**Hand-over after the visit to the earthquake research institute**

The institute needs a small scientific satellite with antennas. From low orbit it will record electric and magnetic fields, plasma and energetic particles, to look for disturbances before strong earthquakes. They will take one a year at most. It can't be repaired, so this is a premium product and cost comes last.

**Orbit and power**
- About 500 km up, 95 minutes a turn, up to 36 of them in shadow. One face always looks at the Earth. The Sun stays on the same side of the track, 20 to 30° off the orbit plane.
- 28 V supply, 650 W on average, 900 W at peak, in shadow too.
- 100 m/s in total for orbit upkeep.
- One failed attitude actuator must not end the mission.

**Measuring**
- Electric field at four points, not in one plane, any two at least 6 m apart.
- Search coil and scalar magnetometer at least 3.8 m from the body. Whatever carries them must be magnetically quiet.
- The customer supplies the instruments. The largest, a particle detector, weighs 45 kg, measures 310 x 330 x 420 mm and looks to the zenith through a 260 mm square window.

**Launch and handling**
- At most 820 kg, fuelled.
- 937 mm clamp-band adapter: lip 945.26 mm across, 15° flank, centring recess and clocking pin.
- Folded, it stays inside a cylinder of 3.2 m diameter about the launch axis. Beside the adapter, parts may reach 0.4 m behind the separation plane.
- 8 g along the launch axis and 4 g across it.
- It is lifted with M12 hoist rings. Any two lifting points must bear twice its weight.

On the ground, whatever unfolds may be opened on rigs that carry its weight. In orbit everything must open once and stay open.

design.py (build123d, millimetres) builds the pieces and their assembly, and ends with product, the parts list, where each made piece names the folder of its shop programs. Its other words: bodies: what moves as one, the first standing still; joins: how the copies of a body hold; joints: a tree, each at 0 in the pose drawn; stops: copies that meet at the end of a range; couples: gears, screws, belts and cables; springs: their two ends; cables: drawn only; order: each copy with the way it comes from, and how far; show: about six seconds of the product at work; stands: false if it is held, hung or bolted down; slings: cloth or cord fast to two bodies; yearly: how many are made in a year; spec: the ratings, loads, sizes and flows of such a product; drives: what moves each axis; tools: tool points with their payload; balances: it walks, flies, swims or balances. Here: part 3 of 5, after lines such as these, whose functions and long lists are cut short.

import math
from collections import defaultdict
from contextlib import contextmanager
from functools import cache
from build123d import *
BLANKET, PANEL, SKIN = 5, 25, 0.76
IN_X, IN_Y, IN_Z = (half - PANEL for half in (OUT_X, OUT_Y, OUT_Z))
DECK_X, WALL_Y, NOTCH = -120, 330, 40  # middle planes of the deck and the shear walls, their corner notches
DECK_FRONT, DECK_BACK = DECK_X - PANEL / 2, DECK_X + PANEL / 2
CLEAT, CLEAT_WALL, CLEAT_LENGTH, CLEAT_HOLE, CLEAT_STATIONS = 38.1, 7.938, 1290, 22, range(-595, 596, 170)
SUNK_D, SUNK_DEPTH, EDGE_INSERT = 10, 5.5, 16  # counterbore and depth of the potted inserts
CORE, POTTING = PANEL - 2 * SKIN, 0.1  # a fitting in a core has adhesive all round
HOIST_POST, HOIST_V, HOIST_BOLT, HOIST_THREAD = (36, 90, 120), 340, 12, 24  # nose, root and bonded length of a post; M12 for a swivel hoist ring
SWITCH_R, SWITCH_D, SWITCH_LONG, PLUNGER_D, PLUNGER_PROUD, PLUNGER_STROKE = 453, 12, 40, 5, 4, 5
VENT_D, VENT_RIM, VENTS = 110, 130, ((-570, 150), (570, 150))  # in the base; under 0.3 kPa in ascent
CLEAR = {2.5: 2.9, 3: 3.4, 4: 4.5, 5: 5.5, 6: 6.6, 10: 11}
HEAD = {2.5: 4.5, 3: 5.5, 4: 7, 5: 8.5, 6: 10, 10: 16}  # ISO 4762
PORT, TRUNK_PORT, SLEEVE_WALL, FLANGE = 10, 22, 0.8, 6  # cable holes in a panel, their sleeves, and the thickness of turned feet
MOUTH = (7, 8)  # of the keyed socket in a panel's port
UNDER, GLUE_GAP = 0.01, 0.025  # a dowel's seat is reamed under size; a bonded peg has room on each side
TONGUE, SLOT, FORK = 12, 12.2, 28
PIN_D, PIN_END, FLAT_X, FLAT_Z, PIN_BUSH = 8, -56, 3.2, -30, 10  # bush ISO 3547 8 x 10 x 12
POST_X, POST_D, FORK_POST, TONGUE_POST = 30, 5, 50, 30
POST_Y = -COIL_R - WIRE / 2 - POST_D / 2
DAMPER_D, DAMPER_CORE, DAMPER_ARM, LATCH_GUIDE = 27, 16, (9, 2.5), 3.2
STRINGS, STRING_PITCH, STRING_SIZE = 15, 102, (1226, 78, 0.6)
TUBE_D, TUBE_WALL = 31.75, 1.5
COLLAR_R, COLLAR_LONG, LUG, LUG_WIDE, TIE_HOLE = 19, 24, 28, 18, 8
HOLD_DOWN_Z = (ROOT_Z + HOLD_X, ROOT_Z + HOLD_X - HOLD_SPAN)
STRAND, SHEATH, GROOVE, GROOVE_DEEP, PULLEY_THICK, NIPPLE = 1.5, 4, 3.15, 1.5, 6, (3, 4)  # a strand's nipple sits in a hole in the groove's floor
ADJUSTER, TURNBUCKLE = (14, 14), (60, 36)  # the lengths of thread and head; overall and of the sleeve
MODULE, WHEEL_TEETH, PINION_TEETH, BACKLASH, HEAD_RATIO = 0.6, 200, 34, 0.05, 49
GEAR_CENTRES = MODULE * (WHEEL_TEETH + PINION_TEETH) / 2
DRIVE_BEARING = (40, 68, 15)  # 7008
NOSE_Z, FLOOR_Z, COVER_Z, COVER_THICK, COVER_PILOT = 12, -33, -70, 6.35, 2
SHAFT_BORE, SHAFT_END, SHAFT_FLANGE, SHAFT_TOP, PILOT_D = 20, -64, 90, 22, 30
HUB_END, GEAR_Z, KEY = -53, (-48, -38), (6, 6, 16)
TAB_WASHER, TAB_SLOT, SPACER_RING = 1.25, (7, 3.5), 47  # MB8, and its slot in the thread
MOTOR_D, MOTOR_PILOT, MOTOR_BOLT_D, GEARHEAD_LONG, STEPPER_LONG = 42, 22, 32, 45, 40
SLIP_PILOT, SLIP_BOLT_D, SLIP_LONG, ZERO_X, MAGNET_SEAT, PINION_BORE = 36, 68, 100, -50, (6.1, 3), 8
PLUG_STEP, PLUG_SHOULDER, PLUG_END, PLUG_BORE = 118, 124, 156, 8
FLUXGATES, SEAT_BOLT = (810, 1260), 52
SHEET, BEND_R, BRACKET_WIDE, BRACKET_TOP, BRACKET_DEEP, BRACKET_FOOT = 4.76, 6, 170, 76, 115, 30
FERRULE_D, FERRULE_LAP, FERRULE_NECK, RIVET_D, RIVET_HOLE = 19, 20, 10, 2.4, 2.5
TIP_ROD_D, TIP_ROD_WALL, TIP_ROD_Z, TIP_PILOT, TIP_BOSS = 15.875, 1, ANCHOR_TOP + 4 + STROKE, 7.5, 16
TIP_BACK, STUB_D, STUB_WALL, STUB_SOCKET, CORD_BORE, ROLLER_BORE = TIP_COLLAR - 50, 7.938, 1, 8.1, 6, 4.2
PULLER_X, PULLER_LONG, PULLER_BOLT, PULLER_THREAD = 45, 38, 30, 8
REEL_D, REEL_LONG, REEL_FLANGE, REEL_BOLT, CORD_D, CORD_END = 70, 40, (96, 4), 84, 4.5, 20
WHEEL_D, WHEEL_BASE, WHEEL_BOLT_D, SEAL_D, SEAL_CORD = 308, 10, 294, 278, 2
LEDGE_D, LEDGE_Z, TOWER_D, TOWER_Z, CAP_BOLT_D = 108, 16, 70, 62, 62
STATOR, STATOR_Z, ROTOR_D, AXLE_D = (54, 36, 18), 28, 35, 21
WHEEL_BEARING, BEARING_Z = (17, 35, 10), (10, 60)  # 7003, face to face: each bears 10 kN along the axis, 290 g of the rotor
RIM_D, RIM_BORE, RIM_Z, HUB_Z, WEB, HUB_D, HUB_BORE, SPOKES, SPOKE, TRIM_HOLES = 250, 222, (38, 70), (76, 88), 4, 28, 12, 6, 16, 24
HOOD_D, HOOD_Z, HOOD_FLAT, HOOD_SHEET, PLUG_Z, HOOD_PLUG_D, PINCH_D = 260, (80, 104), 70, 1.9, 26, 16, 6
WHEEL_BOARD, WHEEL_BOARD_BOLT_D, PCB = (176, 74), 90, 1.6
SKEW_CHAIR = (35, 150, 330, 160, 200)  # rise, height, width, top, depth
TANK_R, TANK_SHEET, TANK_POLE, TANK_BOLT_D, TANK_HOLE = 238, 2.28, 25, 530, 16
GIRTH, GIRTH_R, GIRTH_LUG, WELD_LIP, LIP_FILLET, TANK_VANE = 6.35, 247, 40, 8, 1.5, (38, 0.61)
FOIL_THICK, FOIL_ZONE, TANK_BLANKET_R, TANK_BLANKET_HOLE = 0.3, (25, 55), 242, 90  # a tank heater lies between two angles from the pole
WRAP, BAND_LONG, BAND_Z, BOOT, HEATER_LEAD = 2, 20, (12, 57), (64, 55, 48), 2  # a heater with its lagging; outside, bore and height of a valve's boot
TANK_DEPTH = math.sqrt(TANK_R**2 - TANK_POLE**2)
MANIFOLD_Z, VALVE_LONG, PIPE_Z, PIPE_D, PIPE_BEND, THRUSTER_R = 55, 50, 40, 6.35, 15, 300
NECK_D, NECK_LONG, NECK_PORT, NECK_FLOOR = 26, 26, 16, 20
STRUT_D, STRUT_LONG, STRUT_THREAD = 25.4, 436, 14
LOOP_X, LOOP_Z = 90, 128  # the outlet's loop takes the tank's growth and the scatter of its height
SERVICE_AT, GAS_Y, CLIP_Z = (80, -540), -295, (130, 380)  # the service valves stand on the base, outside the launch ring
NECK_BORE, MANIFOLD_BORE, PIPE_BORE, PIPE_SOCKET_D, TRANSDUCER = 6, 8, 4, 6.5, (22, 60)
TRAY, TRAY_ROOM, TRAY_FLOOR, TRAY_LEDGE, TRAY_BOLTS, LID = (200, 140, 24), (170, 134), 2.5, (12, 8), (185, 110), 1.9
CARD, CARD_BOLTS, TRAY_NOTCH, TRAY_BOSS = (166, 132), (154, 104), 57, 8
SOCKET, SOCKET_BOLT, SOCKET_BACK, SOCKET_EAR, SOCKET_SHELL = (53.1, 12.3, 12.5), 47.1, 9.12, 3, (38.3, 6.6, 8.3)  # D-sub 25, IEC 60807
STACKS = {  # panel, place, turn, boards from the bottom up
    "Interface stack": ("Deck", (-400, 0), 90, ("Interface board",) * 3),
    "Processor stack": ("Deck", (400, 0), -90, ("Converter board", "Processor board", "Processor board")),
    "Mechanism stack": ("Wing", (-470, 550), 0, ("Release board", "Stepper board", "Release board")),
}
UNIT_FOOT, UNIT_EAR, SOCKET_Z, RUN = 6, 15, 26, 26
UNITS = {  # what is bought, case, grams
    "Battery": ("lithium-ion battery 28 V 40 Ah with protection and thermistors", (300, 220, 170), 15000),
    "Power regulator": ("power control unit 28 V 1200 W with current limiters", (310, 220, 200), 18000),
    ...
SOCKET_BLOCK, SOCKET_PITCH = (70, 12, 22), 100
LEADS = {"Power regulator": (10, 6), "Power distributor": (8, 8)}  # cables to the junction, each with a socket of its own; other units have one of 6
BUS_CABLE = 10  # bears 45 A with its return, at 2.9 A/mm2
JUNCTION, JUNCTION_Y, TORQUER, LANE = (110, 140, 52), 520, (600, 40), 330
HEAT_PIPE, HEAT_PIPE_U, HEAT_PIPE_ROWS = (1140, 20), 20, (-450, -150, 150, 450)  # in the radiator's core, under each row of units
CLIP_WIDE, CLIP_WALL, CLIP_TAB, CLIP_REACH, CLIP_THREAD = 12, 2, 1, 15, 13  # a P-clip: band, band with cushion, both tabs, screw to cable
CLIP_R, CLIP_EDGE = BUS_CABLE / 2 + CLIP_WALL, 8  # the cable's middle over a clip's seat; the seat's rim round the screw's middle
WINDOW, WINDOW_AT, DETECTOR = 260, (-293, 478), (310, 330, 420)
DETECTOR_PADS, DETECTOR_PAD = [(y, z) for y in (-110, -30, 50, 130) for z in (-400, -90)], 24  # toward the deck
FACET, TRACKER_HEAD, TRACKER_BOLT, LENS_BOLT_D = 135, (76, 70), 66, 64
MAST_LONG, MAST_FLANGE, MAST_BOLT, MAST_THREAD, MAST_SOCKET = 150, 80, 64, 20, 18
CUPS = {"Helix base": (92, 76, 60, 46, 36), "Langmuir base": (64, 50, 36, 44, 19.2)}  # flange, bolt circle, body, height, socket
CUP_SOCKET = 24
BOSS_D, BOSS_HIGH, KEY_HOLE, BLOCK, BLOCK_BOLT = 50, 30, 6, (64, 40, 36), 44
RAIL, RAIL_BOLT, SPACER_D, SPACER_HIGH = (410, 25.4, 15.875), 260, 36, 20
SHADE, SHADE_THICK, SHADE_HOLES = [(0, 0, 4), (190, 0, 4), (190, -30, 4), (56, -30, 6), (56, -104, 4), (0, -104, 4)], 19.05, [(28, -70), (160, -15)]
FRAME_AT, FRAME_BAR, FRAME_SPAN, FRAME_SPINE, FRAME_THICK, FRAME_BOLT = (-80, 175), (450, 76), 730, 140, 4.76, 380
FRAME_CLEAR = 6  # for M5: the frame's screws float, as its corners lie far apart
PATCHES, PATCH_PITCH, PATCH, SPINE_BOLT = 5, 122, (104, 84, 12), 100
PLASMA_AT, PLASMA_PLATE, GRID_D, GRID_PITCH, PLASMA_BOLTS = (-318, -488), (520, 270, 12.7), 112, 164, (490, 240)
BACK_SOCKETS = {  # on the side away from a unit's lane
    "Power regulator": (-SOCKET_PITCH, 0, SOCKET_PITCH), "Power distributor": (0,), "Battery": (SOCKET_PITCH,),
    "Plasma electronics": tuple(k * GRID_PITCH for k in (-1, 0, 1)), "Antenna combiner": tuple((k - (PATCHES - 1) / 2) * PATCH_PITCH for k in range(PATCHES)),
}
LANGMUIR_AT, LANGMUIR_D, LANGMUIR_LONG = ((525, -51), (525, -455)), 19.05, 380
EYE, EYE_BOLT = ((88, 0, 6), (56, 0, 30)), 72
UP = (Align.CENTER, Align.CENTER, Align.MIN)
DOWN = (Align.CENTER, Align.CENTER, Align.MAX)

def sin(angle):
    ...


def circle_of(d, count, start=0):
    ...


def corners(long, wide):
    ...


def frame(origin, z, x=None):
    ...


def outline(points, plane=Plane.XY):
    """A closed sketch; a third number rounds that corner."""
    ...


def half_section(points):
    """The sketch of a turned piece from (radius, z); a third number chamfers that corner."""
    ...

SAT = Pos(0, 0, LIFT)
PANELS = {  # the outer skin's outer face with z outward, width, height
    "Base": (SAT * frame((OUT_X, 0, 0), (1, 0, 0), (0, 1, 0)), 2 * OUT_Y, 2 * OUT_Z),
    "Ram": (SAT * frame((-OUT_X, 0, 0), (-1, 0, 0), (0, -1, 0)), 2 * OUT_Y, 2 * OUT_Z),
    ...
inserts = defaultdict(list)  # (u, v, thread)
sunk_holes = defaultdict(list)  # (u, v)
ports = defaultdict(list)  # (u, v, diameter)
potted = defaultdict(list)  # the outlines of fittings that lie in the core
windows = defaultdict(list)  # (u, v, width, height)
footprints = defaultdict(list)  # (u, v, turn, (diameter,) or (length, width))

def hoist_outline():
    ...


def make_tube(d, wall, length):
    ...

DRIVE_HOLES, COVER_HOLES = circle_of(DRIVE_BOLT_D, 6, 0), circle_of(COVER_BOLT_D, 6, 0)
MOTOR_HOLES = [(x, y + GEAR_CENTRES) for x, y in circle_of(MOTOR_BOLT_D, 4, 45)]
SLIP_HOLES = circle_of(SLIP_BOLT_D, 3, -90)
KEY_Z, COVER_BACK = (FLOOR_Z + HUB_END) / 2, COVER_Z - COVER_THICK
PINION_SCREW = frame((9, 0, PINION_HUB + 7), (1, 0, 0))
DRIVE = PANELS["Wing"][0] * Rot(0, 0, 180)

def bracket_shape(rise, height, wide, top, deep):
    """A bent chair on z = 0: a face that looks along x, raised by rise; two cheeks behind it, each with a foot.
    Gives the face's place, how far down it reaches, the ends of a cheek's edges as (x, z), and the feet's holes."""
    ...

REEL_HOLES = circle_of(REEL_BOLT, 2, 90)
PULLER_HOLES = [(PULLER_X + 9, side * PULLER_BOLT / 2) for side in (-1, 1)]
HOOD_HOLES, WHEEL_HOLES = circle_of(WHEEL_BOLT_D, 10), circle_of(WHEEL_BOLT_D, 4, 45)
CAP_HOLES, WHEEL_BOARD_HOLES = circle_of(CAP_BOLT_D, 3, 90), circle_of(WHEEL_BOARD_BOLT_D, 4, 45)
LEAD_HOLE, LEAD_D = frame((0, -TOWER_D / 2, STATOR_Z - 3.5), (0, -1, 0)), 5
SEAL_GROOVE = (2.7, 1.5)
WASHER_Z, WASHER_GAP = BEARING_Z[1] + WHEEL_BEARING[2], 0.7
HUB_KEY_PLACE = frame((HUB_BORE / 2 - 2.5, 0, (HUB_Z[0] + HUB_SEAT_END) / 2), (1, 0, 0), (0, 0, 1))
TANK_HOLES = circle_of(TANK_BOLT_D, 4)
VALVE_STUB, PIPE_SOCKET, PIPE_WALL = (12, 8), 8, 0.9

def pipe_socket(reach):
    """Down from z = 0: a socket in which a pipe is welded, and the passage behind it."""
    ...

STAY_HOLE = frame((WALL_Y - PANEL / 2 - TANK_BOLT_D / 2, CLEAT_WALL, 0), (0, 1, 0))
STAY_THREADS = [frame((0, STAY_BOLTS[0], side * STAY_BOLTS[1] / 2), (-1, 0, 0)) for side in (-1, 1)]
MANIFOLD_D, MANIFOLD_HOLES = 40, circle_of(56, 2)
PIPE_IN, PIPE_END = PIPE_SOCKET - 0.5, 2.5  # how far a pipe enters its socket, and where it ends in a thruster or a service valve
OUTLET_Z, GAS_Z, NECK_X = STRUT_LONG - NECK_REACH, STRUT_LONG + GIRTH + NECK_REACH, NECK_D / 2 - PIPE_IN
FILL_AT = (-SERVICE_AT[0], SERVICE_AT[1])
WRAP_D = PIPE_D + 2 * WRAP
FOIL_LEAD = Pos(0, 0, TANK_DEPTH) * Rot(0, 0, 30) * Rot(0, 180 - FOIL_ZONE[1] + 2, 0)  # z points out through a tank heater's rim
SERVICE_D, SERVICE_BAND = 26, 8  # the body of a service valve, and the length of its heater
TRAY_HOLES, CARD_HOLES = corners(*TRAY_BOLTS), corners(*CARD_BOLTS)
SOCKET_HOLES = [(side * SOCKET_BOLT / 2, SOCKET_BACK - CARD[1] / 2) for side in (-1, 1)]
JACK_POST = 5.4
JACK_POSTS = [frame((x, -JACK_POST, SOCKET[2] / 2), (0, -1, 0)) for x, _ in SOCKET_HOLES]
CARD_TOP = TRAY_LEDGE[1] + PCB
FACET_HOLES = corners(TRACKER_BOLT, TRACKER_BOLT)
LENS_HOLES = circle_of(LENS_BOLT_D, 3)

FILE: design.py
@cache
def make_cup(name):
    flange, bolt, body, high, socket = CUPS[name]
    with BuildPart() as cup:
        revolve(half_section([(PORT / 2, 0), (flange / 2, 0), (flange / 2, FLANGE, 0.5), (body / 2, FLANGE), (body / 2, high, 3), (socket / 2, high, 0.5),
                              (socket / 2, high - CUP_SOCKET), (PORT / 2, high - CUP_SOCKET)]), Axis.Z)
        with Locations(*circle_of(bolt, 3)):
            Hole(CLEAR[5] / 2)
    return cup.part


def make_langmuir_rod():
    return make_tube(LANGMUIR_D, TUBE_WALL, LANGMUIR_LONG)


GRIP = 20  # under the screws of bosses and blocks

@cache
def make_handling_boss():
    """A seat for covers, guide lines and survey targets; the satellite is lifted by its hoist posts."""
    with BuildPart() as boss:
        revolve(half_section([(CLEAR[5] / 2, 0), (BOSS_D / 2, 0, 0.5), (BOSS_D / 2, BOSS_HIGH, 4), (SUNK_D / 2, BOSS_HIGH, 0.5), (SUNK_D / 2, GRIP),
                              (CLEAR[5] / 2, GRIP)]), Axis.Z)
    return boss.part


@cache
def make_survey_target():
    """A key reaches the boss's screw through it."""
    peg, bore = SUNK_D / 2 - GLUE_GAP, KEY_HOLE / 2
    with BuildPart() as target:
        revolve(half_section([(bore, -4.5), (peg, -4.5, 0.5), (peg, 0), (19, 0), (19, 70, 6), (bore, 70)]), Axis.Z)
    return target.part


BLOCK_HOLES = circle_of(BLOCK_BOLT, 2)


@cache
def make_mirror_block():
    with BuildPart() as block:
        with BuildSketch():
            RectangleRounded(*BLOCK[:2], 5)
        extrude(amount=BLOCK[2])
        with Locations(*[(x, y, BLOCK[2]) for x, y in BLOCK_HOLES]):
            CounterBoreHole(CLEAR[5] / 2, SUNK_D / 2, BLOCK[2] - GRIP)
    return block.part


@cache
def make_bar(size, bolt):
    """A rail or a batten: flat bar along x, with a hole near each end."""
    with BuildPart() as bar:
        Box(*size, align=UP)
        with Locations(*circle_of(bolt, 2)):
            Hole(CLEAR[5] / 2)
    return bar.part


@cache
def make_spacer():
    with BuildPart() as spacer:
        revolve(half_section([(CLEAR[5] / 2, 0), (SPACER_D / 2, 0, 0.5), (SPACER_D / 2, SPACER_HIGH, 2), (CLEAR[5] / 2, SPACER_HIGH)]), Axis.Z)
    return spacer.part


@cache
def make_radiator_shade():
    with BuildPart() as shade:
        extrude(outline(SHADE), SHADE_THICK)
        with Locations(*SHADE_HOLES):
            Hole(CLEAR[5] / 2)
    return shade.part


PATCH_PLACES = [(0, (k - (PATCHES - 1) / 2) * PATCH_PITCH) for k in range(PATCHES)]
# A spacer stands under each corner, under the middle of each bar, and a pair under each gap between two patches.
FRAME_HOLES = corners(FRAME_BOLT, FRAME_SPAN) + circle_of(FRAME_SPAN, 2, 90) + [(x, y + PATCH_PITCH / 2) for _, y in PATCH_PLACES[:-1] for x, _ in circle_of(SPINE_BOLT, 2)]


@cache
def make_antenna_frame():
    with BuildPart() as antenna:
        with BuildSketch():
            Rectangle(FRAME_SPINE, FRAME_SPAN)
            with Locations((0, FRAME_SPAN / 2), (0, -FRAME_SPAN / 2)):
                RectangleRounded(*FRAME_BAR, 20)
            with Locations(*corners(FRAME_BOLT / 2, FRAME_SPAN)):
                SlotOverall(140, 24, mode=Mode.SUBTRACT)
            with Locations(*FRAME_HOLES):
                Circle(FRAME_CLEAR / 2, mode=Mode.SUBTRACT)
            with Locations(*PATCH_PLACES):
                Circle(PORT / 2, mode=Mode.SUBTRACT)
        extrude(amount=FRAME_THICK)
    return antenna.part


GRID_PLACES, PLASMA_HOLES = [(k * GRID_PITCH, 0) for k in (-1, 0, 1)], corners(*PLASMA_BOLTS)


@cache
def make_analyser_plate():
    with BuildPart() as plate:
        with BuildSketch():
            RectangleRounded(*PLASMA_PLATE[:2], 6)
            with Locations(*GRID_PLACES):
                Circle(GRID_D / 2, mode=Mode.SUBTRACT)
        extrude(amount=PLASMA_PLATE[2])
        with Locations(*PLASMA_HOLES):
            Hole(CLEAR[5] / 2)
    return plate.part


# ================================================================ bought parts
@cache
def make_screw(d, length):
    with BuildPart() as screw:
        revolve(half_section([(0, -length), (d / 2, -length, 0.12 * d), (d / 2, 0), (HEAD[d] / 2, 0), (HEAD[d] / 2, d, 0.08 * d), (0, d)]), Axis.Z)
        with BuildSketch(Plane.XY.offset(d)):
            RegularPolygon(0.4 * d, 6, major_radius=False)
        extrude(amount=-0.55 * d, mode=Mode.SUBTRACT)
    return screw.part


@cache
def make_nut(d, flats, high):
    with BuildPart() as nut:
        with BuildSketch():
            RegularPolygon(flats / 2, 6, major_radius=False)
        extrude(amount=high)
        Hole(d / 2)
    return nut.part


@cache
def make_round(*steps, bore=0):
    """A bought round part from (diameter, z from, z to)."""
    with BuildPart() as part:
        for d, low, high in steps:
            with Locations((0, 0, low)):
                Cylinder(d / 2, high - low, align=UP)
        if bore:
            Hole(bore / 2)
    return part.part


@cache
def make_dowel(d, length):
    with BuildPart() as dowel:
        revolve(half_section([(0, 0), (d / 2, 0, 0.1 * d), (d / 2, length, 0.1 * d), (0, length)]), Axis.Z)
    return dowel.part


SLEEVES = {"Trunk sleeve": (TRUNK_PORT, PANEL), "Bracket sleeve": (PORT, SHEET), "Seat sleeve": (PLUG_BORE, 10.5), "Lead sleeve": (LEAD_D, 10),
           "Tie sleeve": (TIE_HOLE, 49), "Short tie sleeve": (TIE_HOLE, 34)}


def make_sleeve(name):
    d, long = SLEEVES[name]
    return make_round((d, -long, 0), bore=d - 2 * SLEEVE_WALL)


@cache
def make_panel_socket():
    """Potted in a port, flush on both sides. It is wired while its panel is open; what stands outside is plugged into its keyed mouth."""
    with BuildPart() as socket:
        add(make_round((PORT - 0.1, -PANEL, 0)))
        Hole(MOUTH[0] / 2, MOUTH[1])
        with Locations((MOUTH[0] / 2, 0)):
            Box(1.2, 1.5, MOUTH[1], align=DOWN, mode=Mode.SUBTRACT)
    return socket.part


@cache
def make_board_socket():
    """y = 0 is the board's edge; two screws hold it down through the board, and the plug is locked in its two jack posts."""
    wide, deep, high = SOCKET
    back, front = (Align.CENTER, Align.MIN, Align.MIN), (Align.CENTER, Align.MAX, Align.CENTER)
    with BuildPart() as socket:
        Box(wide, deep, SOCKET_EAR, align=back)
        Box(SOCKET_SHELL[0], deep, high, align=back)
        Box(wide, 4, high, align=back)
        with Locations((0, 0, high / 2)):
            Box(*SOCKET_SHELL, align=front)
        with Locations(*JACK_POSTS):
            Cylinder(2.5, JACK_POST, align=DOWN)
            Hole(1.42, JACK_POST)  # 4-40 UNC
        with Locations(*[(x, SOCKET_BACK) for x, _ in SOCKET_HOLES]):
            Hole(1.6, SOCKET_EAR)
    return socket.part


@cache
def make_vent_screen():
    """The wire gauze between its bars is not drawn."""
    with BuildPart() as screen:
        with BuildSketch():
            with GridLocations(VENT_D / 6, 0, 5, 1):
                Rectangle(2, VENT_RIM)
            Circle(VENT_D / 2 + 1, mode=Mode.INTERSECT)
            add(Circle(VENT_RIM / 2, mode=Mode.PRIVATE) - Circle(VENT_D / 2, mode=Mode.PRIVATE))
        extrude(amount=3)
    return screen.part


SWITCH_TOP, PLUNGER_COLLAR = -2, -12  # from the separation plane


@cache
def make_switch_case():
    with BuildPart() as case:
        add(make_round((SWITCH_D, SWITCH_TOP - SWITCH_LONG, SWITCH_TOP)))
        Hole(PLUNGER_D / 2 + 0.05, -PLUNGER_COLLAR)
        with Locations((0, 0, PLUNGER_COLLAR)):
            Cylinder(4, 3 + PLUNGER_STROKE, align=DOWN, mode=Mode.SUBTRACT)
    return case.part


def make_switch_plunger():
    return make_round((7.9, PLUNGER_COLLAR - 3, PLUNGER_COLLAR), (PLUNGER_D, PLUNGER_COLLAR, PLUNGER_PROUD))


@cache
def make_damper_core():
    """Its bore has a flat, for the hinge pin's."""
    with BuildPart() as core:
        add(make_round((DAMPER_CORE, PIN_END + 0.1, -FORK / 2 - 0.1)))
        Hole(PIN_D / 2, -PIN_END)
        with Locations((FLAT_X + 0.04, 0, PIN_END + 0.1)):
            Box(2, 6, FLAT_Z - PIN_END - 1, align=(Align.MIN, Align.CENTER, Align.MIN))
    return core.part


@cache
def make_damper_case():
    """The eye of its arm goes over the tongue's post."""
    top = -FORK / 2 - 0.4
    with BuildPart() as case:
        add(make_round((DAMPER_D, PIN_END + 0.4, top)))
        with BuildSketch(Plane.XY.offset(top)):
            SlotCenterPoint((POST_X / 2, POST_Y / 2), (POST_X, POST_Y), DAMPER_ARM[0])
            with Locations((POST_X, POST_Y)):
                Circle(POST_D / 2 + 0.1, mode=Mode.SUBTRACT)
        extrude(amount=-DAMPER_ARM[1])
        Hole(DAMPER_CORE / 2 + 0.05, -PIN_END)
    return case.part


@cache
def make_block(long, wide, high, radius=1):
    with BuildPart() as block:
        with BuildSketch():
            RectangleRounded(long, wide, radius)
        extrude(amount=high)
    return block.part


def unit_holes(size):
    return corners(size[0] + UNIT_EAR + 1, size[1] - 30) if size[1] > 80 else circle_of(size[0] + UNIT_EAR + 1, 2)


@cache
def make_unit(size, front=(), back=()):
    """A case on two ears, with a socket at each x that is named for its front and its back."""
    long, wide, high = size
    with BuildPart() as unit:
        Box(long + 2 * UNIT_EAR, wide, UNIT_FOOT, align=UP)
        Box(long, wide, high, align=UP)
        chamfer(unit.edges().group_by(Axis.Z)[-1], 3)
        for x, side in [(x, -1) for x in front] + [(x, 1) for x in back]:
            with Locations((x, side * (wide + SOCKET_BLOCK[1]) / 2, SOCKET_Z)):
                Box(*SOCKET_BLOCK)
        with Locations(*unit_holes(size)):
            Hole(CLEAR[5] / 2)
    return unit.part


def unit_leads(name):
    """The x of each socket in a unit's front, and the size of its cable."""
    leads = LEADS.get(name, (6,))
    return [((k - (len(leads) - 1) / 2) * SOCKET_PITCH, d) for k, d in enumerate(leads)]


def make_avionics(name):
    return make_unit(UNITS[name][1], tuple(x for x, _ in unit_leads(name)), BACK_SOCKETS.get(name, ()))


@cache
def make_junction():
    """A socket on each side and one on top."""
    with BuildPart() as box:
        add(make_unit(JUNCTION, (0,), (0,)))
        with Locations(*[(x, y, SOCKET_Z) for x, y in circle_of(JUNCTION[0] + SOCKET_BLOCK[1], 2)]):
            Box(*SOCKET_BLOCK, rotation=(0, 0, 90))
        with Locations((0, 0, JUNCTION[2] + SOCKET_BLOCK[1] / 2)):
            Box(*SOCKET_BLOCK, rotation=(90, 0, 0))
    return box.part


def make_adjuster():
    """z = 0 lies under its lock nut; the strand's way out is a plain bore, and the sheath ends in its head."""
    thread, head = ADJUSTER
    return make_round((4, 4 - thread, 4), (7, 0, 2.4), (7, 4, head), bore=STRAND + 0.3)


def make_turnbuckle():
    """Half of a strand is potted in each of its ends; the two halves are drawn as one."""
    whole, sleeve = TURNBUCKLE
    return make_round((3, -whole / 2, whole / 2), (6, -sleeve / 2, sleeve / 2), bore=STRAND + 2 * GLUE_GAP)


def make_wheel_race(outer):
    bore, d, wide = WHEEL_BEARING
    race = [(r + 0.05 * outer, z) for r, z in ((13.5, 0), (13.5, 3), (11.6, wide - 3), (11.6, wide))]
    rim = (d if outer else bore) / 2
    with BuildPart() as ring:
        revolve(half_section([(rim, 0), *race, (rim, wide)]), Axis.Z)
    return ring.part


def make_strip_rivet():
    """As set; z = 0 lies under its head."""
    grip = FERRULE_D / 2 - TIP_ROD_D / 2 + TIP_ROD_WALL + 0.2
    return make_round((5, 0, 0.7), (RIVET_D, -grip, 0), (3.2, -grip - 1.5, -grip))


@cache
def make_flanged(steps, holes, d=5, bore=0):
    with BuildPart() as part:
        add(make_round(*steps, bore=bore))
        with Locations(*holes):
            Hole(CLEAR[d] / 2)
    return part.part


@cache
def make_torque_rod():
    long, d = TORQUER
    with BuildPart() as rod:
        with Locations(frame((0, 0, SOCKET_Z), (1, 0, 0))):
            Cylinder(d / 2, long)
        with Locations(*circle_of(long - 160, 2)):
            Box(24, d + 40, UNIT_FOOT, align=UP)
            Box(24, d + 6, SOCKET_Z + d / 2 + 3, align=UP)
        with Locations(*TORQUER_HOLES):
            Hole(CLEAR[5] / 2)
    return rod.part


TORQUER_HOLES, DETECTOR_HOLES = corners(TORQUER[0] - 160, TORQUER[1] + 24), corners(DETECTOR[0] - 24, DETECTOR[1] - 24)
WINDOW_DEEP = 12
PAD_PLACES = [frame((DECK_FRONT - WINDOW_AT[0], y, z), (1, 0, 0)) for y, z in DETECTOR_PADS]


@cache
def make_particle_detector():
    """z = 0 lies on the zenith panel's inner face; the collar stands up through the panel, and the pads lie on the deck."""
    with BuildPart() as detector:
        Box(*DETECTOR, align=DOWN)
        Box(WINDOW + 8, WINDOW + 8, PANEL + BLANKET + 2, align=UP)
        with Locations((0, 0, -WINDOW_DEEP)):
            Box(WINDOW, WINDOW, 100, align=UP, mode=Mode.SUBTRACT)
        with Locations((0, -DETECTOR[1] / 2 - 6, 60 - DETECTOR[2])):
            Box(70, 12, 22)
        with Locations(*DETECTOR_HOLES):
            Hole(2.5, EDGE_INSERT)
        with Locations(*PAD_PLACES):
            Cylinder(DETECTOR_PAD / 2, EDGE_INSERT, align=DOWN)
            Hole(2.5, EDGE_INSERT)
    return detector.part


@cache
def make_cell_string():
    with BuildPart() as string:
        Box(*STRING_SIZE, align=UP)
        chamfer(string.edges().filter_by(Axis.Z), 8)
    return string.part


@cache
def make_tracker_head():
    d, long = TRACKER_HEAD
    with BuildPart() as head:
        Box(TRACKER_BOLT + 12, TRACKER_BOLT + 12, 4, align=UP)
        Cylinder(d / 2, long, align=UP)
        with Locations(*FACET_HOLES):
            Hole(CLEAR[4] / 2)
        with Locations(*[(x, y, long) for x, y in LENS_HOLES]):
            Hole(1.5, 10)
    return head.part


@cache
def make_antenna(d, high, crown):
    """An antenna's head; its M20 x 1.5 stub goes into a mast."""
    with BuildPart() as antenna:
        revolve(outline([(0, -15), (MAST_THREAD / 2, -15), (MAST_THREAD / 2, 0), (18, 0), (d / 2, high - crown - 6), (d / 2, high, crown), (0, high)], Plane.XZ), Axis.Z)
    return antenna.part


@cache
def make_helix_antenna():
    r = CUPS["Helix base"][4] / 2 - 0.1
    with BuildPart() as antenna:
        revolve(outline([(0, 0), (r, 0), (r, CUP_SOCKET + 2), (26, CUP_SOCKET + 20), (22, 190), (0, 190)], Plane.XZ), Axis.Z)
    return antenna.part


@cache
def make_langmuir_ball(d, reach):
    with BuildPart() as ball:
        add(make_round((LANGMUIR_D - 3.2, -20, 0), (LANGMUIR_D, 0, 6), (min(8, d - 3), 6, reach)))
        with Locations((0, 0, reach)):
            Sphere(d / 2)
    return ball.part


@cache
def make_plasma_sensor():
    r = GRID_D / 2 - 0.15
    with BuildPart() as sensor:
        revolve(half_section([(0, 0), (r, 0), (r, 22, 2), (36, 22), (32, 14), (0, 14)]), Axis.Z)
    return sensor.part


TELESCOPE, TELESCOPE_EYE = (420, 180, 16), (40, 130)


@cache
def make_telescope_head():
    with BuildPart() as head:
        add(make_unit(TELESCOPE))
        with Locations((TELESCOPE_EYE[0], 0)):
            Cylinder(TELESCOPE_EYE[1] / 2 + 10, TELESCOPE[2] + 8, align=UP)
    return head.part


@cache
def make_fluxgate():
    with BuildPart() as sensor:
        Box(72, 100, 64, align=UP)
        fillet(sensor.edges().group_by(Axis.Z)[-1] + sensor.edges().filter_by(Axis.Z), 8)
        with Locations(*circle_of(SEAT_BOLT, 2)):
            Hole(2, 12)
    return sensor.part


TIP_SPIGOT = (TUBE_D - 2 * TUBE_WALL - 0.2, -30, 0)


@cache
def make_scalar_sensor():
    with BuildPart() as sensor:
        add(make_round(TIP_SPIGOT, (64, 0, 120)))
        chamfer(sensor.edges().group_by(Axis.Z)[-1], 8)
    return sensor.part


@cache
def make_search_coil():
    with BuildPart() as coil:
        add(make_round(TIP_SPIGOT, (TUBE_D, 0, 30), (20, 30, 210)))
        with Locations(Pos(0, 0, 110) * Rot(0, 0, 45)):
            Box(40, 40, 60)
            for turn in (Rot(90, 0, 0), Rot(0, 90, 0)):
                with Locations(turn):
                    Cylinder(9, 160)
    return coil.part


@cache
def make_cord_reel():
    """z = 0 lies on the back of the bracket's face."""
    with BuildPart() as reel:
        add(make_flanged(((REEL_FLANGE[0], -REEL_FLANGE[1], 0), (REEL_D, -REEL_LONG, 0)), tuple(REEL_HOLES), 4))
        Hole(CORD_D / 2 + 0.05, CORD_END)
    return reel.part


def make_limit_cord():
    return make_round((CORD_D, -SHEET - CORD_END, TIP_BACK), (CORD_BORE - 0.1, TIP_BACK, TIP_BACK + CORD_END), bore=3.2)


@cache
def make_pin_puller():
    with BuildPart() as puller:
        with Locations((PULLER_HOLES[0][0], 0)):
            Box(14, PULLER_BOLT + 12, 4, align=UP)
        with Locations((PULLER_X, 0)):
            Box(PULLER_LONG, 18, 20, align=UP)
        with Locations(*PULLER_HOLES):
            Hole(CLEAR[4] / 2)
    return puller.part


THRUSTER_HOLES, EYE_HOLES = circle_of(42, 2), circle_of(EYE_BOLT, 2)


@cache
def make_thruster():
    with BuildPart() as thruster:
        revolve(half_section([(3.25, -PANEL - 10), (13, -PANEL - 10, 1), (13, 0), (27, 0), (27, 4), (8, 4), (8, 38), (3, 44), (11, 66), (10, 66), (1.5, 44),
                              (2.2, 36), (2.2, -PANEL - 2), (3.25, -PANEL - 2)]), Axis.Z)
        with Locations(*THRUSTER_HOLES):
            Hole(CLEAR[5] / 2)
    return thruster.part


@cache
def make_gearhead():
    with BuildPart() as case:
        add(make_round((MOTOR_D, -GEARHEAD_LONG, 0), (MOTOR_PILOT - 0.04, 0, 2), bore=8.1))
        with Locations(*circle_of(MOTOR_BOLT_D, 4, 45)):
            Hole(1.5, 8)
    return case.part


@cache
def make_gearhead_shaft():
    with BuildPart() as shaft:
        add(make_round((7.98, -20, 34)))
        with Locations((3.5, 0, 8)):
            Box(2, 8, 30, align=(Align.MIN, Align.CENTER, Align.MIN), mode=Mode.SUBTRACT)
    return shaft.part


@cache
def make_stepper_stator():
    with BuildPart() as stator:
        Box(MOTOR_D, MOTOR_D, STEPPER_LONG, align=DOWN)
        chamfer(stator.edges().filter_by(Axis.Z), 5)
        Cylinder(11.1, STEPPER_LONG - 4, align=DOWN, mode=Mode.SUBTRACT)
    return stator.part


@cache
def make_slip_ring():
    with BuildPart() as stator:
        add(make_flanged(((SLIP_PILOT - 0.04, 0, 4), (SLIP_BOLT_D + 10, -4, 0), (56, -SLIP_LONG, 0)), tuple(SLIP_HOLES), 4))
        Hole(SHAFT_BORE / 2 + 0.05, SLIP_LONG - 1.5)
    return stator.part


@cache
def make_latch_valve():
    """Its stub is welded into the manifold, and the outlet pipe into its socket."""
    d, long = VALVE_STUB
    with BuildPart() as valve:
        add(make_round((d - 0.1, -long, 0), (40, 0, VALVE_LONG), bore=PIPE_BORE))
        with Locations((0, 0, VALVE_LONG)):
            Hole(PIPE_SOCKET_D / 2, PIPE_SOCKET)
    return valve.part


@cache
def make_fill_valve():
    """Shut and capped; it sits in the base like a thruster."""
    with BuildPart() as valve:
        add(make_flanged(((SERVICE_D, -PANEL - 10, 0), (54, 0, 4), (14, 4, 24)), tuple(THRUSTER_HOLES)))
        with BuildSketch(Plane.XY.offset(24)):
            RegularPolygon(9.5, 6, major_radius=False)
        extrude(amount=18)
        with Locations(frame((0, 0, -PANEL - 10), (0, 0, -1))):
            add(pipe_socket(PANEL + 20), mode=Mode.SUBTRACT)
    return valve.part


@cache
def make_transducer():
    with BuildPart() as transducer:
        add(make_round((PIPE_D, -PIPE_IN, 10), (TRANSDUCER[0], 10, TRANSDUCER[1])))
        with Locations((0, 0, -PIPE_IN)):
            Cylinder(PIPE_BORE / 2, PIPE_IN + 14, align=UP, mode=Mode.SUBTRACT)
    return transducer.part


@cache
def make_pipe_clip():
    """About a strut, with an open notch for the gas pipe in its lagging."""
    reach = -GAS_Y - TANK_BOLT_D / 2
    with BuildPart() as clip:
        with BuildSketch():
            Circle(STRUT_D / 2 + 4)
            Rectangle(WRAP_D + 8, reach + 5, align=(Align.CENTER, Align.MAX))
            Circle(STRUT_D / 2 + 0.1, mode=Mode.SUBTRACT)
            with Locations((0, -reach - 5)):
                SlotCenterToCenter(10, WRAP_D + 0.1, rotation=90, mode=Mode.SUBTRACT)
        extrude(amount=12)
    return clip.part


@cache
def make_harness_clip():
    """Its screw stands at the origin and draws the two tabs together, which closes the cushion on the cable; that runs along y."""
    with BuildPart() as clip:
        with BuildSketch(Plane.XZ):
            with Locations((-CLIP_WIDE / 2, 0)):
                Rectangle(CLIP_REACH + CLIP_WIDE / 2, CLIP_TAB, align=(Align.MIN, Align.MIN))
            with Locations((CLIP_REACH, CLIP_R)):
                Circle(CLIP_R)
                Circle(BUS_CABLE / 2, mode=Mode.SUBTRACT)
        extrude(amount=CLIP_WIDE / 2, both=True)
        Hole(CLEAR[5] / 2)
    return clip.part


@cache
def make_pinch_tube():
    with BuildPart() as tube:
        add(make_round((PINCH_D - 0.1, -HOOD_SHEET - 3, 12), (PINCH_D + 4, 0, 2)))
        with Locations((0, 0, 12)):
            Box(PINCH_D + 2, 1.6, 6, align=UP)
        with Locations((0, 0, 10)):
            Hole(PINCH_D / 2 - 1, 20)
    return tube.part


@cache
def make_key(wide, high, long):
    with BuildPart() as key:
        with BuildSketch():
            SlotOverall(long, wide)
        extrude(amount=high)
    return key.part


@cache
def make_tab_washer():
    """Its inner tab lies in the shaft's slot, and one outer tab is bent into a slot of the nut, toward -z."""
    with BuildPart() as washer:
        with BuildSketch():
            Circle(25)
            with PolarLocations(26, 12, 360 / 13, 12 * 360 / 13):
                Rectangle(10, 5.8)
            with Locations((24, 0)):
                Rectangle(8, 5.8)
            Circle(DRIVE_BEARING[0] / 2 + 0.05, mode=Mode.SUBTRACT)
            with Locations((-DRIVE_BEARING[0] / 2, 0)):
                Rectangle(5, 6)
        extrude(amount=-TAB_WASHER)
        with Locations((28, 0)):
            Box(TAB_WASHER, 5.8, 6, align=(Align.MAX, Align.CENTER, Align.MAX))
    return washer.part


@cache
def make_lock_nut():
    with BuildPart() as nut:
        add(make_round((58, 0, 9), bore=DRIVE_BEARING[0]))
        with PolarLocations(29, 4):
            Box(5, 6, 20, mode=Mode.SUBTRACT)
    return nut.part


@cache
def make_o_ring():
    with BuildPart() as ring:
        Torus(SEAL_D / 2, SEAL_CORD / 2)
    return ring.part


@cache
def make_heat_pipe():
    """Its two flanges are bonded to the skins."""
    with BuildPart() as pipe:
        with Locations((0, 0, 1), (0, 0, CORE - 1)):
            Box(*HEAT_PIPE, 2)
        Box(HEAT_PIPE[0], 3, CORE, align=UP)
        with Locations(frame((0, 0, CORE / 2), (1, 0, 0))):
            Cylinder(6, HEAT_PIPE[0])
    return pipe.part


# ================================================================ layout: every copy, in the order of assembly
places, bodies = defaultdict(list), defaultdict(list, body=[])
joins, joints, stops, couples, springs, slings, drives, tools, cables, order = ([] for _ in range(10))
bench = [order]
ARAMID = "#d8c070 plastic"
LENGTHS = (6, 8, 10, 12, 16, 20, 25, 30, 35, 40, 45, 50, 55, 60, 65, 70, 80, 90)  # ISO 4762


def spot(at, point=(0, 0, 0)):
    return [round(v, 4) for v in (at * Pos(*point)).position]


def way(at, direction=(0, 0, 1)):
    return [round(v, 7) for v in (at * Pos(*direction)).position - at.position]


def copy_of(name, at, body="body"):
    places[name].append(at)
    copy = f"{name}-{len(places[name])}"
    bodies[body].append(copy)
    return copy


def step(copies, direction, travel=150, **how):
    bench[-1].append({"put": copies, "from": direction, "travel": travel, **how})


def put(name, at, body="body", come=(0, 0, 1), travel=150, join=None, to=()):
    """One copy, brought in from come, and joined to the copies named."""
    copy = copy_of(name, at, body)
    step([copy], way(at, come), travel)
    joins.extend([copy, other, join] for other in ([to] if isinstance(to, str) else to))
    return copy


def put_all(name, ats, body="body", come=(0, 0, 1), travel=60, join=None, to=None):
    copies = [copy_of(name, at, body) for at in ats]
    step(copies, way(ats[0], come), travel)
    joins.extend([copy, to, join] for copy in copies if join)
    return copies


def screws(at, holes, d, grip, body="body", z=None, bite=1.6, kind="Screw"):
    """Socket screws that bear at z (at grip, if not given) and reach bite diameters beyond the grip."""
    length = next(size for size in LENGTHS if size >= grip + bite * d - 0.01)
    return put_all(f"{kind} M{d}x{length}", [at * Pos(x, y, grip if z is None else z) for x, y in holes], body, travel=length + 10)


@contextmanager
def aside(name, at, come=(0, 0, 1), travel=400):
    """What is put inside is built on the bench, and then brought in as one."""
    bench.append([])
    yield
    order.append({"group": name, "steps": bench.pop()})
    step(["@" + name], way(at, come), travel)


def cable(d, path, finish="white plastic", bend=None):
    """A cable along (body, point), with its corners rounded to bend, or to four diameters; (body, point, heading) lies on a formed curve."""
    points, through = [Vector(*point) for _, point, *_ in path], []
    for k, ((body, _, *heading), here) in enumerate(zip(path, points)):
        legs = [b - a for a, b in zip(points[max(k - 1, 0):k + 1], points[max(k - 1, 0) + 1:k + 2])]
        if heading or len(legs) == 1:
            through.append([body, list(here), heading[0] if heading else list(legs[0].normalized())])
            continue
        before, after = (leg.normalized() for leg in legs)
        room = [leg.length * (0.98 if end in (0, len(points) - 1) else 0.49) for leg, end in zip(legs, (k - 1, k + 1))]
        reach = min(max((bend or 4 * d) * math.tan(math.radians(before.get_angle(after)) / 2), d), *room)
        through += [[body, list(here - before * reach), list(before)], [body, list(here + after * reach), list(after)]]
    cables.append({"d": d, "finish": finish, "through": [[body, [round(v, 2) for v in p], [round(v, 4) for v in t]] for body, p, t in through]})


def on(body, at, *points):
    return [(body, spot(at, point)) for point in points]


def face(panel, u=0, v=0, turn=0, inside=False):
    """A place on a panel's outer or inner face, z away from the panel."""
    at = PANELS[panel][0] * Pos(u, v) * Rot(0, 0, turn)
    return at * Pos(0, 0, -PANEL) * Rot(0, 180, 0) if inside else at


def in_panel(panel, at, point=(0, 0)):
    u, v, _ = spot(PANELS[panel][0].inverse() * at, point)
    return round(u, 3), round(v, 3)


def bolt_down(panel, at, holes, grip, d=5):
    """Screws into potted inserts."""
    inserts[panel] += [place for place in [(*in_panel(panel, at, hole), d) for hole in holes] if place not in inserts[panel]]
    return screws(at, holes, d, grip)


def bolt_through(panel, holes):
    """Screws sunk in a panel, into what lies behind it."""
    sunk_holes[panel] += holes
    return screws(face(panel) * Pos(0, 0, -PANEL), holes, 5, PANEL - SUNK_DEPTH)


def bare(panel, at, *size, point=(0, 0)):
    """A cut-out in the blanket."""
    x, y, _ = way(PANELS[panel][0].inverse() * at, (1, 0, 0))
    footprints[panel].append((*in_panel(panel, at, point), math.degrees(math.atan2(y, x)), size))


JUNCTIONS = {  # harness junctions on the deck, one for each bay, and one on the ram panel
    "payload": ("Deck", face("Deck")), "centre": ("Deck", face("Deck", inside=True)), "sun": ("Deck", face("Deck", -JUNCTION_Y, inside=True)),
    "shade": ("Deck", face("Deck", JUNCTION_Y, inside=True)), "ram": ("Ram", face("Ram", 260, 120, inside=True)),
}
LININGS = {PORT: "Panel socket", TRUNK_PORT: "Trunk sleeve"}
plugged, sleeves = defaultdict(int), defaultdict(list)


def harness(d, path, junction=None):
    """Carries a cable on from its last point: along x to the deck, and over the deck to the junction of its bay."""
    x, y, _ = path[-1][1]
    junction = junction or ("payload" if x < DECK_X else "sun" if y > WALL_Y else "shade" if y < -WALL_Y else "centre")
    at = JUNCTIONS[junction][1]
    u, v, height = spot(at.inverse(), path[-1][1])
    end = math.copysign(JUNCTION[1] / 2 + 12, v)
    pin = -28 + 8 * (plugged[junction, end] % 8)
    plugged[junction, end] += 1
    run = [(u, v, RUN)] if abs(height - RUN) > 8 * d else []
    run += [(pin, v, RUN)] if abs(u - pin) > 8 * d else [(pin, end * 1.6, RUN)]
    cable(d, path + on("body", at, *run, (pin, end, RUN)))


def feed_through(panel, at, start=0, d=4, via=(), lead=()):
    """The lead of something outside ends in the socket under it; from the socket's back a branch runs on to the harness."""
    u, v = in_panel(panel, at)
    if (u, v, PORT) not in ports[panel]:
        ports[panel].append((u, v, PORT))
    cable(d, (list(lead) or on("body", at, (0, 0, start))) + on("body", face(panel), (u, v, -MOUTH[1])))
    inner = on("body", face(panel), (u, v, -PANEL), (u, v, -PANEL - RUN), *[(*point, -PANEL - RUN) for point in via])
    harness(d, inner, "ram" if panel == "Ram" else None)


def sandwich(panel, *kinds):
    """Core and skins, and between these the fittings of each kind: its name, its outline and its places in the flat."""
    at = face(panel)
    core, fittings = put(f"{panel} core", at), []
    for name, shape, spots in kinds:
        potted[panel] += [place * shape for place in spots]
        fittings += put_all(name, [at * place * Pos(0, 0, SKIN - PANEL) for place in spots])
    put(f"{panel} skin", at * Pos(0, 0, -SKIN), join="glue", to=[core, *fittings])
    put(f"{panel} skin", at * Pos(0, 0, -PANEL), come=(0, 0, -1), join="glue", to=[core, *fittings])
    step(sleeves[panel], way(at), 40)


def hoist_posts(panel):
    """Two in a side wall's ram edge, which is on top when the satellite stands on its ring; the ram panel and its blanket are notched for them."""
    side = way(face(panel), (1, 0, 0))[0]
    spots = [Pos(-side * IN_X, v) * Rot(0, 0, 90 - 90 * side) for v in (-HOIST_V, HOIST_V)]
    for place in spots:
        notch = in_panel("Ram", face(panel) * place)
        windows["Ram"].append((*notch, 2 * PANEL, HOIST_POST[0] + 12))
        bare("Ram", face("Ram", *notch), 2 * PANEL - 4, HOIST_POST[0])
    return "Hoist post", hoist_outline(), spots


def line_ports():
    """Every cable hole gets its socket or its sleeve when its panel is bonded."""
    for panel, copies in sleeves.items():
        copies += [copy_of(LININGS[d], face(panel, u, v)) for u, v, d in ports[panel] if d in LININGS]
        joins.extend([copy, f"{panel} core-1", "glue"] for copy in copies)

def unit(name, panel, u, v, turn, lane, inside=True, via=()):
    """An avionics unit; its cables leave their sockets for a lane so far from the unit's middle. Gives the sockets in its back, z out of each."""
    size, at = UNITS[name][1], face(panel, u, v, turn, inside)
    put(name, at, travel=size[2] + 50)
    bolt_down(panel, at, unit_holes(size), UNIT_FOOT)
    mouth = size[1] / 2 + SOCKET_BLOCK[1]
    for x, d in unit_leads(name):
        harness(d, on("body", at, (x, -mouth, SOCKET_Z), (x, -lane, SOCKET_Z), *[(*point, SOCKET_Z) for point in via]), "ram" if panel == "Ram" else None)
    return [at * frame((x, mouth, SOCKET_Z), (0, 1, 0)) for x in BACK_SOCKETS.get(name, ())]


def junction(name):
    panel, at = JUNCTIONS[name]
    put("Harness junction", at)
    bolt_down(panel, at, unit_holes(JUNCTION), UNIT_FOOT)


def torque_rod(panel, u, v, turn, inside, via):
    at = face(panel, u, v, turn, inside)
    put("Torque rod", at)
    bolt_down(panel, at, TORQUER_HOLES, UNIT_FOOT)
    harness(4, on("body", at, (TORQUER[0] / 2, 0, SOCKET_Z), *[(*point, SOCKET_Z) for point in via]), "ram" if panel == "Ram" else None)


def stack(name):
    panel, (u, v), turn, boards = STACKS[name]
    at = face(panel, u, v, turn, inside=panel != "Deck")
    for k, board in enumerate(boards):
        level = at * Pos(0, 0, k * TRAY[2])
        with aside(f"{name} slice {k + 1}", level, travel=120):
            put("Tray", level)
            with aside(f"{name} board {k + 1}", level, travel=60):
                card = put(board, level * Pos(0, 0, TRAY_LEDGE[1]))
                put("Board socket", level * Pos(0, -CARD[1] / 2, CARD_TOP), join="solder", to=card)
            screws(level * Pos(0, 0, TRAY_LEDGE[1]), CARD_HOLES, 3, PCB, bite=1.4)
            screws(level * Pos(0, 0, TRAY_LEDGE[1]), SOCKET_HOLES, 3, PCB + SOCKET_EAR)
        mouth = on("body", level, *[(0, y, CARD_TOP + SOCKET[2] / 2) for y in (-CARD[1] / 2 - SOCKET_SHELL[1], -TRAY[1] / 2 - 30)])
        if panel == "Deck":
            side, pin = math.copysign(JUNCTION[0] / 2 + 12, u), -10 * k
            cable(5, mouth + on("body", JUNCTIONS["payload"][1], (side * 1.6, pin, RUN), (side, pin, RUN)))
        else:
            harness(5, mouth[:1] + on("body", level, (0, HOLD_DOWN_Z[0] - v, CARD_TOP + SOCKET[2] / 2)))
    put("Stack lid", at * Pos(0, 0, len(boards) * TRAY[2]))
    bolt_down(panel, at, TRAY_HOLES, len(boards) * TRAY[2] + LID, 5)


def bearing(name, at, spinning, come):
    inner, outer = copy_of(f"{name} inner ring", at, spinning), copy_of(f"{name} outer ring", at)
    step([inner, outer], way(at, come), 100)
    return inner, outer


def reaction_wheel(name, at):
    """A frameless motor turns the flywheel directly; gives the start of its cable."""
    rotor = f"{name} rotor"
    with aside(name, at, travel=200):
        base = put("Wheel base", at)
        put("Lead sleeve", at * LEAD_HOLE, travel=20, join="glue", to=base)
        stator = put("Wheel stator", at * Pos(0, 0, STATOR_Z), join="glue", to=base)
        with aside(f"{name} spindle", at, travel=120):
            shaft = put("Wheel shaft", at, rotor)
            magnets = put("Wheel magnets", at * Pos(0, 0, STATOR_Z), rotor, join="glue", to=shaft)
            seats = Pos(0, 0, BEARING_Z[0] + WHEEL_BEARING[2]) * Rot(180, 0, 0), Pos(0, 0, BEARING_Z[1])
            lower, upper = [bearing("Wheel bearing", at * seat, rotor, (0, 0, 1)) for seat in seats]
        joins.extend([[lower[0], shaft, "press"], [upper[0], shaft, "press"], [lower[1], base, "glue"]])
        put("Preload washer", at * Pos(0, 0, WASHER_Z))
        put("Bearing cap", at)
        screws(at * Pos(0, 0, TOWER_Z), CAP_HOLES, 3, 4, bite=2)
        put("Wheel board", at * Pos(0, 0, LEDGE_Z))
        screws(at * Pos(0, 0, LEDGE_Z), WHEEL_BOARD_HOLES, 3, PCB, bite=2)
        put("Wheel key", at * HUB_KEY_PLACE, rotor, travel=20)
        put("Flywheel", at, rotor)
        put("Lock nut M10", at * Pos(0, 0, HUB_Z[1]), rotor)
        put("Wheel seal", at * Pos(0, 0, WHEEL_BASE - SEAL_GROOVE[1] / 2))
        with aside(f"{name} hood", at):
            cover = put("Wheel cover", at * Pos(0, 0, HOOD_Z[1]) * Rot(180, 0, 0))
            for piece, side in (("Wheel connector", -1), ("Pinch-off tube", 1)):
                put(piece, at * frame((0, side * (HOOD_D / 2 + HOOD_SHEET), PLUG_Z), (0, side, 0)), join="glue", to=cover)
        screws(at * Pos(0, 0, WHEEL_BASE), HOOD_HOLES, 4, HOOD_SHEET, bite=1.5)
    joints.append({"name": name, "type": "hinge", "on": "body", "moves": rotor, "at": spot(at, (0, 0, STATOR_Z)), "axis": way(at)})
    drives.append({"joint": name, "by": [stator, magnets], "rated": 0.14, "peak": 0.2, "speed": 4300 * 6})
    top, lead = LEDGE_Z + PCB, LEAD_HOLE.position.Z
    cable(2.5, on("body", at, (0, -22, STATOR_Z), (0, -22, lead), (0, -62, lead), (0, -62, top)), "red plastic")
    cable(2, on("body", at, (0, 4 - HOOD_D / 2, PLUG_Z), (0, -80, PLUG_Z), (0, -80, top)), "red plastic")
    return on("body", at, (0, -HOOD_D / 2 - HOOD_SHEET - 20, PLUG_Z), (0, -WHEEL_D / 2 - 30, PLUG_Z))


def panel_wheel(name, panel, u, v, turn):
    at = face(panel, u, v, turn, inside=True)
    harness(5, reaction_wheel(name, at))
    bolt_down(panel, at, WHEEL_HOLES, WHEEL_BASE + HOOD_SHEET)


def skew_wheel():
    foot = face("Nadir", -400, 100, 45, inside=True)
    seat, _, _, holes = bracket_shape(*SKEW_CHAIR)
    with aside("skew wheel on its bracket", foot):
        put("Wheel bracket", foot)
        lead = reaction_wheel("skew wheel", foot * seat * Rot(0, 0, 90))
        screws(foot * seat * Pos(0, 0, -SHEET), WHEEL_HOLES, 5, SHEET + WHEEL_BASE + HOOD_SHEET)
        put_all("Lock nut M5", [foot * seat * Pos(x, y, -SHEET) * Rot(180, 0, 0) for x, y in WHEEL_HOLES])
    bolt_down("Nadir", foot, holes, SHEET)
    harness(5, lead + on("body", foot * seat, (WHEEL_D / 2 + 70, 0, PLUG_Z)))


def wing_drive():
    at, motor = DRIVE, DRIVE * Pos(0, GEAR_CENTRES, COVER_BACK)
    back = at * Pos(0, 0, COVER_BACK) * Rot(0, 180, 0)
    spun = at * Pos(0, GEAR_CENTRES) * Rot(0, 0, 90 + 180 / PINION_TEETH)
    with aside("wing drive", at, (0, 0, -1), 300):
        housing = put("Drive housing", at)
        outer = bearing("Drive bearing", at * Pos(0, 0, NOSE_Z - DRIVE_BEARING[2]), "shaft", (0, 0, 1))
        shaft = put("Drive shaft", at, "shaft")
        put("Bearing spacer", at, "shaft", (0, 0, -1))
        inner = bearing("Drive bearing", at * Pos(0, 0, FLOOR_Z), "shaft", (0, 0, -1))
        joins.extend([[outer[0], shaft, "press"], [inner[0], shaft, "press"], [outer[1], housing, "press"], [inner[1], housing, "press"]])
        put("Drive key", at * frame((DRIVE_BEARING[0] / 2 - 3.5, 0, KEY_Z), (1, 0, 0), (0, 0, 1)), "shaft", travel=20)
        with aside("gear wheel", at, (0, 0, -1)):
            wheel = put("Drive wheel", at, "shaft")
            put("Zero magnet", at * Pos(ZERO_X, 0, GEAR_Z[0]), "shaft", (0, 0, -1), join="glue", to=wheel)
        put("Tab washer", at * Pos(0, 0, HUB_END), "shaft", (0, 0, -1))
        put("Lock nut", at * Pos(0, 0, HUB_END - TAB_WASHER - 9), "shaft", (0, 0, -1))
        with aside("drive cover", at, (0, 0, -1)):
            put("Drive cover", at * Pos(0, 0, COVER_BACK))
            with aside("gear motor", at, (0, 0, -1)):
                stepper = motor * Pos(0, 0, -GEARHEAD_LONG)
                motor_parts = [copy_of("Gearhead", motor), copy_of("Gearhead shaft", spun * Pos(0, 0, COVER_BACK), "pinion"),
                               copy_of("Gearhead sun", stepper, "stepper rotor"), copy_of("Stepper stator", stepper),
                               copy_of("Stepper rotor", stepper, "stepper rotor")]
                step(motor_parts, way(at))
                pinion = put("Drive pinion", spun, "pinion")
                put("Set screw", spun * frame((8.5, 0, PINION_SCREW.position.Z), (1, 0, 0)), "pinion", travel=20)
            screws(at * Pos(0, 0, COVER_BACK), MOTOR_HOLES, 3, COVER_THICK + COVER_PILOT, bite=1.2)
            put("Zero switch", at * Pos(ZERO_X, 0, GEAR_Z[0] - 2), come=(0, 0, -1))
        screws(back * Pos(0, 0, -COVER_THICK), COVER_HOLES, 4, COVER_THICK, bite=2)
        ring = [copy_of("Slip ring stator", at * Pos(0, 0, COVER_BACK)), copy_of("Slip ring rotor", at * Pos(0, 0, COVER_BACK), "shaft")]
        step(ring, way(back), 200)
        joins.append([ring[1], shaft, "glue"])
        screws(back, SLIP_HOLES, 4, 4, bite=1.5)
    ports["Wing"].append((0, 0, SHAFT_FLANGE + 4))
    bare("Wing", at, SHAFT_FLANGE + 4)
    bolt_down("Wing", face("Wing", inside=True), DRIVE_HOLES, -PANEL - FLOOR_Z)
    for name, body, z in (("wing drive", "shaft", at), ("pinion", "pinion", motor), ("stepper rotor", "stepper rotor", motor)):
        joints.append({"name": name, "type": "hinge", "on": "body", "moves": body, "at": spot(z), "axis": way(at)})
    couples.append({"follows": "pinion", "drive": "wing drive", "ratio": -WHEEL_TEETH / PINION_TEETH, "between": [pinion, wheel]})
    couples.append({"follows": "stepper rotor", "drive": "pinion", "ratio": HEAD_RATIO, "between": [motor_parts[2], motor_parts[1]], "unit": True})
    drives.append({"joint": "wing drive", "by": motor_parts[3:], "rated": 16, "peak": 19, "speed": 1})
    run = -260
    harness(4, on("body", at, (0, GEAR_CENTRES, COVER_BACK - GEARHEAD_LONG - STEPPER_LONG), (0, GEAR_CENTRES, run), (0, 180, run)))
    harness(10, on("body", at, (0, 0, COVER_BACK - SLIP_LONG), (0, 0, run), (0, -180, run)))
    harness(3, on("body", at, (ZERO_X, 0, GEAR_Z[0] - 42), (ZERO_X, 0, run / 2), (ZERO_X, -180, run / 2)))


def through_base(name, at, point, pipe, cut_out=54):
    """A thruster or a service valve: it goes in from outside, over the end of its pipe."""
    u, v = in_panel("Base", at, point)
    seat = face("Base", u, v, 90 + math.degrees(math.atan2(v, u)))
    copy = put(name, seat, join="weld", to=pipe)
    bolt_down("Base", seat, THRUSTER_HOLES, 4)
    ports["Base"].append((u, v, 28))
    bare("Base", seat, cut_out)
    return seat, copy


def wrap(name, at, to, how="wound"):
    """A heater or a blanket that goes round what is already welded."""
    copy = copy_of(name, at)
    step([copy], way(at), in_place=how)
    joins.append([copy, to, "glue"])
    return copy


def heater(name, at, to, *lead):
    harness(HEATER_LEAD, on("body", at, *lead))
    return wrap(name, at, to)


def propulsion():
    """Standing on its ring, the tank is filled and drained from its lowest point, and pressurised at its highest."""
    at = face("Base", inside=True)
    with aside("feed", at):
        manifold = put("Manifold", at)
        pipes = [put("Feed pipe", at * Rot(0, 0, 45 + 90 * k), come=(1, 0, 0), travel=30, join="weld", to=manifold) for k in range(4)]
        valve = put("Latch valve", at * Pos(0, 0, MANIFOLD_Z), join="weld", to=manifold)
    bolt_down("Base", at, MANIFOLD_HOLES, FLANGE)
    for pipe, point in zip(pipes, circle_of(2 * THRUSTER_R, 4, 45)):
        nozzle, _ = through_base("Thruster", at, point, pipe)
        harness(3, on("body", nozzle, (0, -9, -PANEL - 10), (0, -9, -PANEL - 60)))
    struts = put_all("Tank strut", [at * Pos(x, y) for x, y in TANK_HOLES])
    bolt_through("Base", [in_panel("Base", at, hole) for hole in TANK_HOLES])
    clips = [put("Pipe clip", at * Pos(*TANK_HOLES[-1], z), travel=STRUT_LONG - z + 20, join="glue", to=struts[-1]) for z in CLIP_Z]
    lugs, necks, domes, gauge = at * Pos(0, 0, STRUT_LONG), [], [], at * frame((0, NECK_D / 2, GAS_Z), (0, 1, 0))
    with aside("tank", at, travel=600):
        girth = put("Girth ring", lugs)
        for turn in (0, 180):
            pole = lugs * Pos(0, 0, GIRTH / 2) * Rot(turn, 0, 0) * Pos(0, 0, -TANK_DEPTH - WELD_LIP - GIRTH / 2)
            with aside(f"dome {turn // 180 + 1}", pole, (0, 0, -1)):
                dome = put("Tank dome", pole)
                necks.append(put("Tank neck", pole * Pos(0, 0, -TANK_SHEET) * Rot(180, 0, turn / 2), join="weld", to=dome))
                if not turn:
                    vanes = [pole * Rot(0, 0, 90 * k) * Rot(90, 0, 0) * Pos(0, 0, -TANK_VANE[1] / 2) for k in range(4)]
                    put_all("Tank vane", vanes, come=(0, 1, 0), travel=TANK_R, join="weld", to=dome)
            joins.append([dome, girth, "weld"])
            domes.append((pole, dome))
        outlet, fill = (put(name, at, come=(side, 0, 0), travel=30, join="weld", to=necks[0]) for name, side in (("Outlet pipe", 1), ("Fill pipe", -1)))
        put("Pressure transducer", gauge, travel=30, join="weld", to=necks[1])
    joins.append([outlet, valve, "weld"])
    screws(lugs, TANK_HOLES[1::2], 5, GIRTH)
    gas = put("Gas pipe", at, come=(0, -1, 0), travel=60, join="weld", to=necks[1])
    service = [through_base("Fill valve", at, point, pipe, BOOT[0]) for pipe, point in ((fill, FILL_AT), (gas, SERVICE_AT))]

    # Hydrazine freezes at 2 C: all that it wets is heated and lagged.
    skin, clear = TANK_R + TANK_SHEET + FOIL_THICK, THRUSTER_R + 10
    for pole, dome in domes:
        heater("Tank heater", pole, dome, *[spot(FOIL_LEAD, (0, 0, r)) for r in (skin, clear / sin(FOIL_ZONE[1]))])
        wrap("Tank blanket", pole, girth, "tied")
    for k, pipe in enumerate(pipes):
        heater("Feed line heater", at * Rot(0, 0, 45 + 90 * k), pipe, *[(THRUSTER_R + r, 0, PIPE_Z / 2) for r in (WRAP_D / 2, 25)])
    heater("Outlet line heater", at, outlet, *[(LOOP_X, y, (LOOP_Z + OUTLET_Z) / 2) for y in (WRAP_D / 2, 270)])
    heater("Fill line heater", at, fill, *[(FILL_AT[0] - x, FILL_AT[1], PIPE_Z) for x in (WRAP_D / 2, 25)])
    lagging = heater("Gas line heater", at, gas, *[(x, GAS_Y, GAS_Z - 60) for x in (WRAP_D / 2, 40)])
    joins.extend([lagging, clip, "glue"] for clip in clips)
    for z, body, turn in zip(BAND_Z, (manifold, valve), (-22, -30)):
        heater("Valve heater", at * Rot(0, 0, turn) * Pos(0, 0, z), body, *[(x, 0, BAND_LONG / 2) for x in (MANIFOLD_D / 2 + WRAP, clear)])
    for seat, body in service:
        heater("Service heater", seat * Pos(0, 0, -PANEL - 1 - SERVICE_BAND), body, *[(x, 0, SERVICE_BAND / 2) for x in (SERVICE_D / 2 + WRAP, 30)])
        put("Valve boot", seat, join="glue", to="Base skin-1")
    valve_z = MANIFOLD_Z + VALVE_LONG / 2
    harness(3, on("body", at * Rot(0, 0, 22), (20, 0, valve_z), (THRUSTER_R + 10, 0, valve_z)))
    harness(3, on("body", gauge, (0, 0, TRANSDUCER[1]), (0, 0, 280)))


def tank_stay(wall, side):
    at = SAT * frame((IN_X - STRUT_LONG - GIRTH, side * (WALL_Y - PANEL / 2), 0), (0, 0, -side), (0, -side, 0))
    put("Tank stay", at, come=(0, 1, 0), travel=60)
    screws(at * STAY_HOLE, [(0, 0)], 5, GIRTH + CLEAT_WALL, z=0)
    bolt_through(wall, [in_panel(wall, at * place) for place in STAY_THREADS])


# ---------------------------------------------------------------- the body
INNER = {"Base": IN_X, "Nadir": IN_Z, "Zenith": IN_Z, "Wing": IN_Y, "Radiator": IN_Y, "Ram": IN_X}  # in the order of closing
cleat_screws = defaultdict(list)
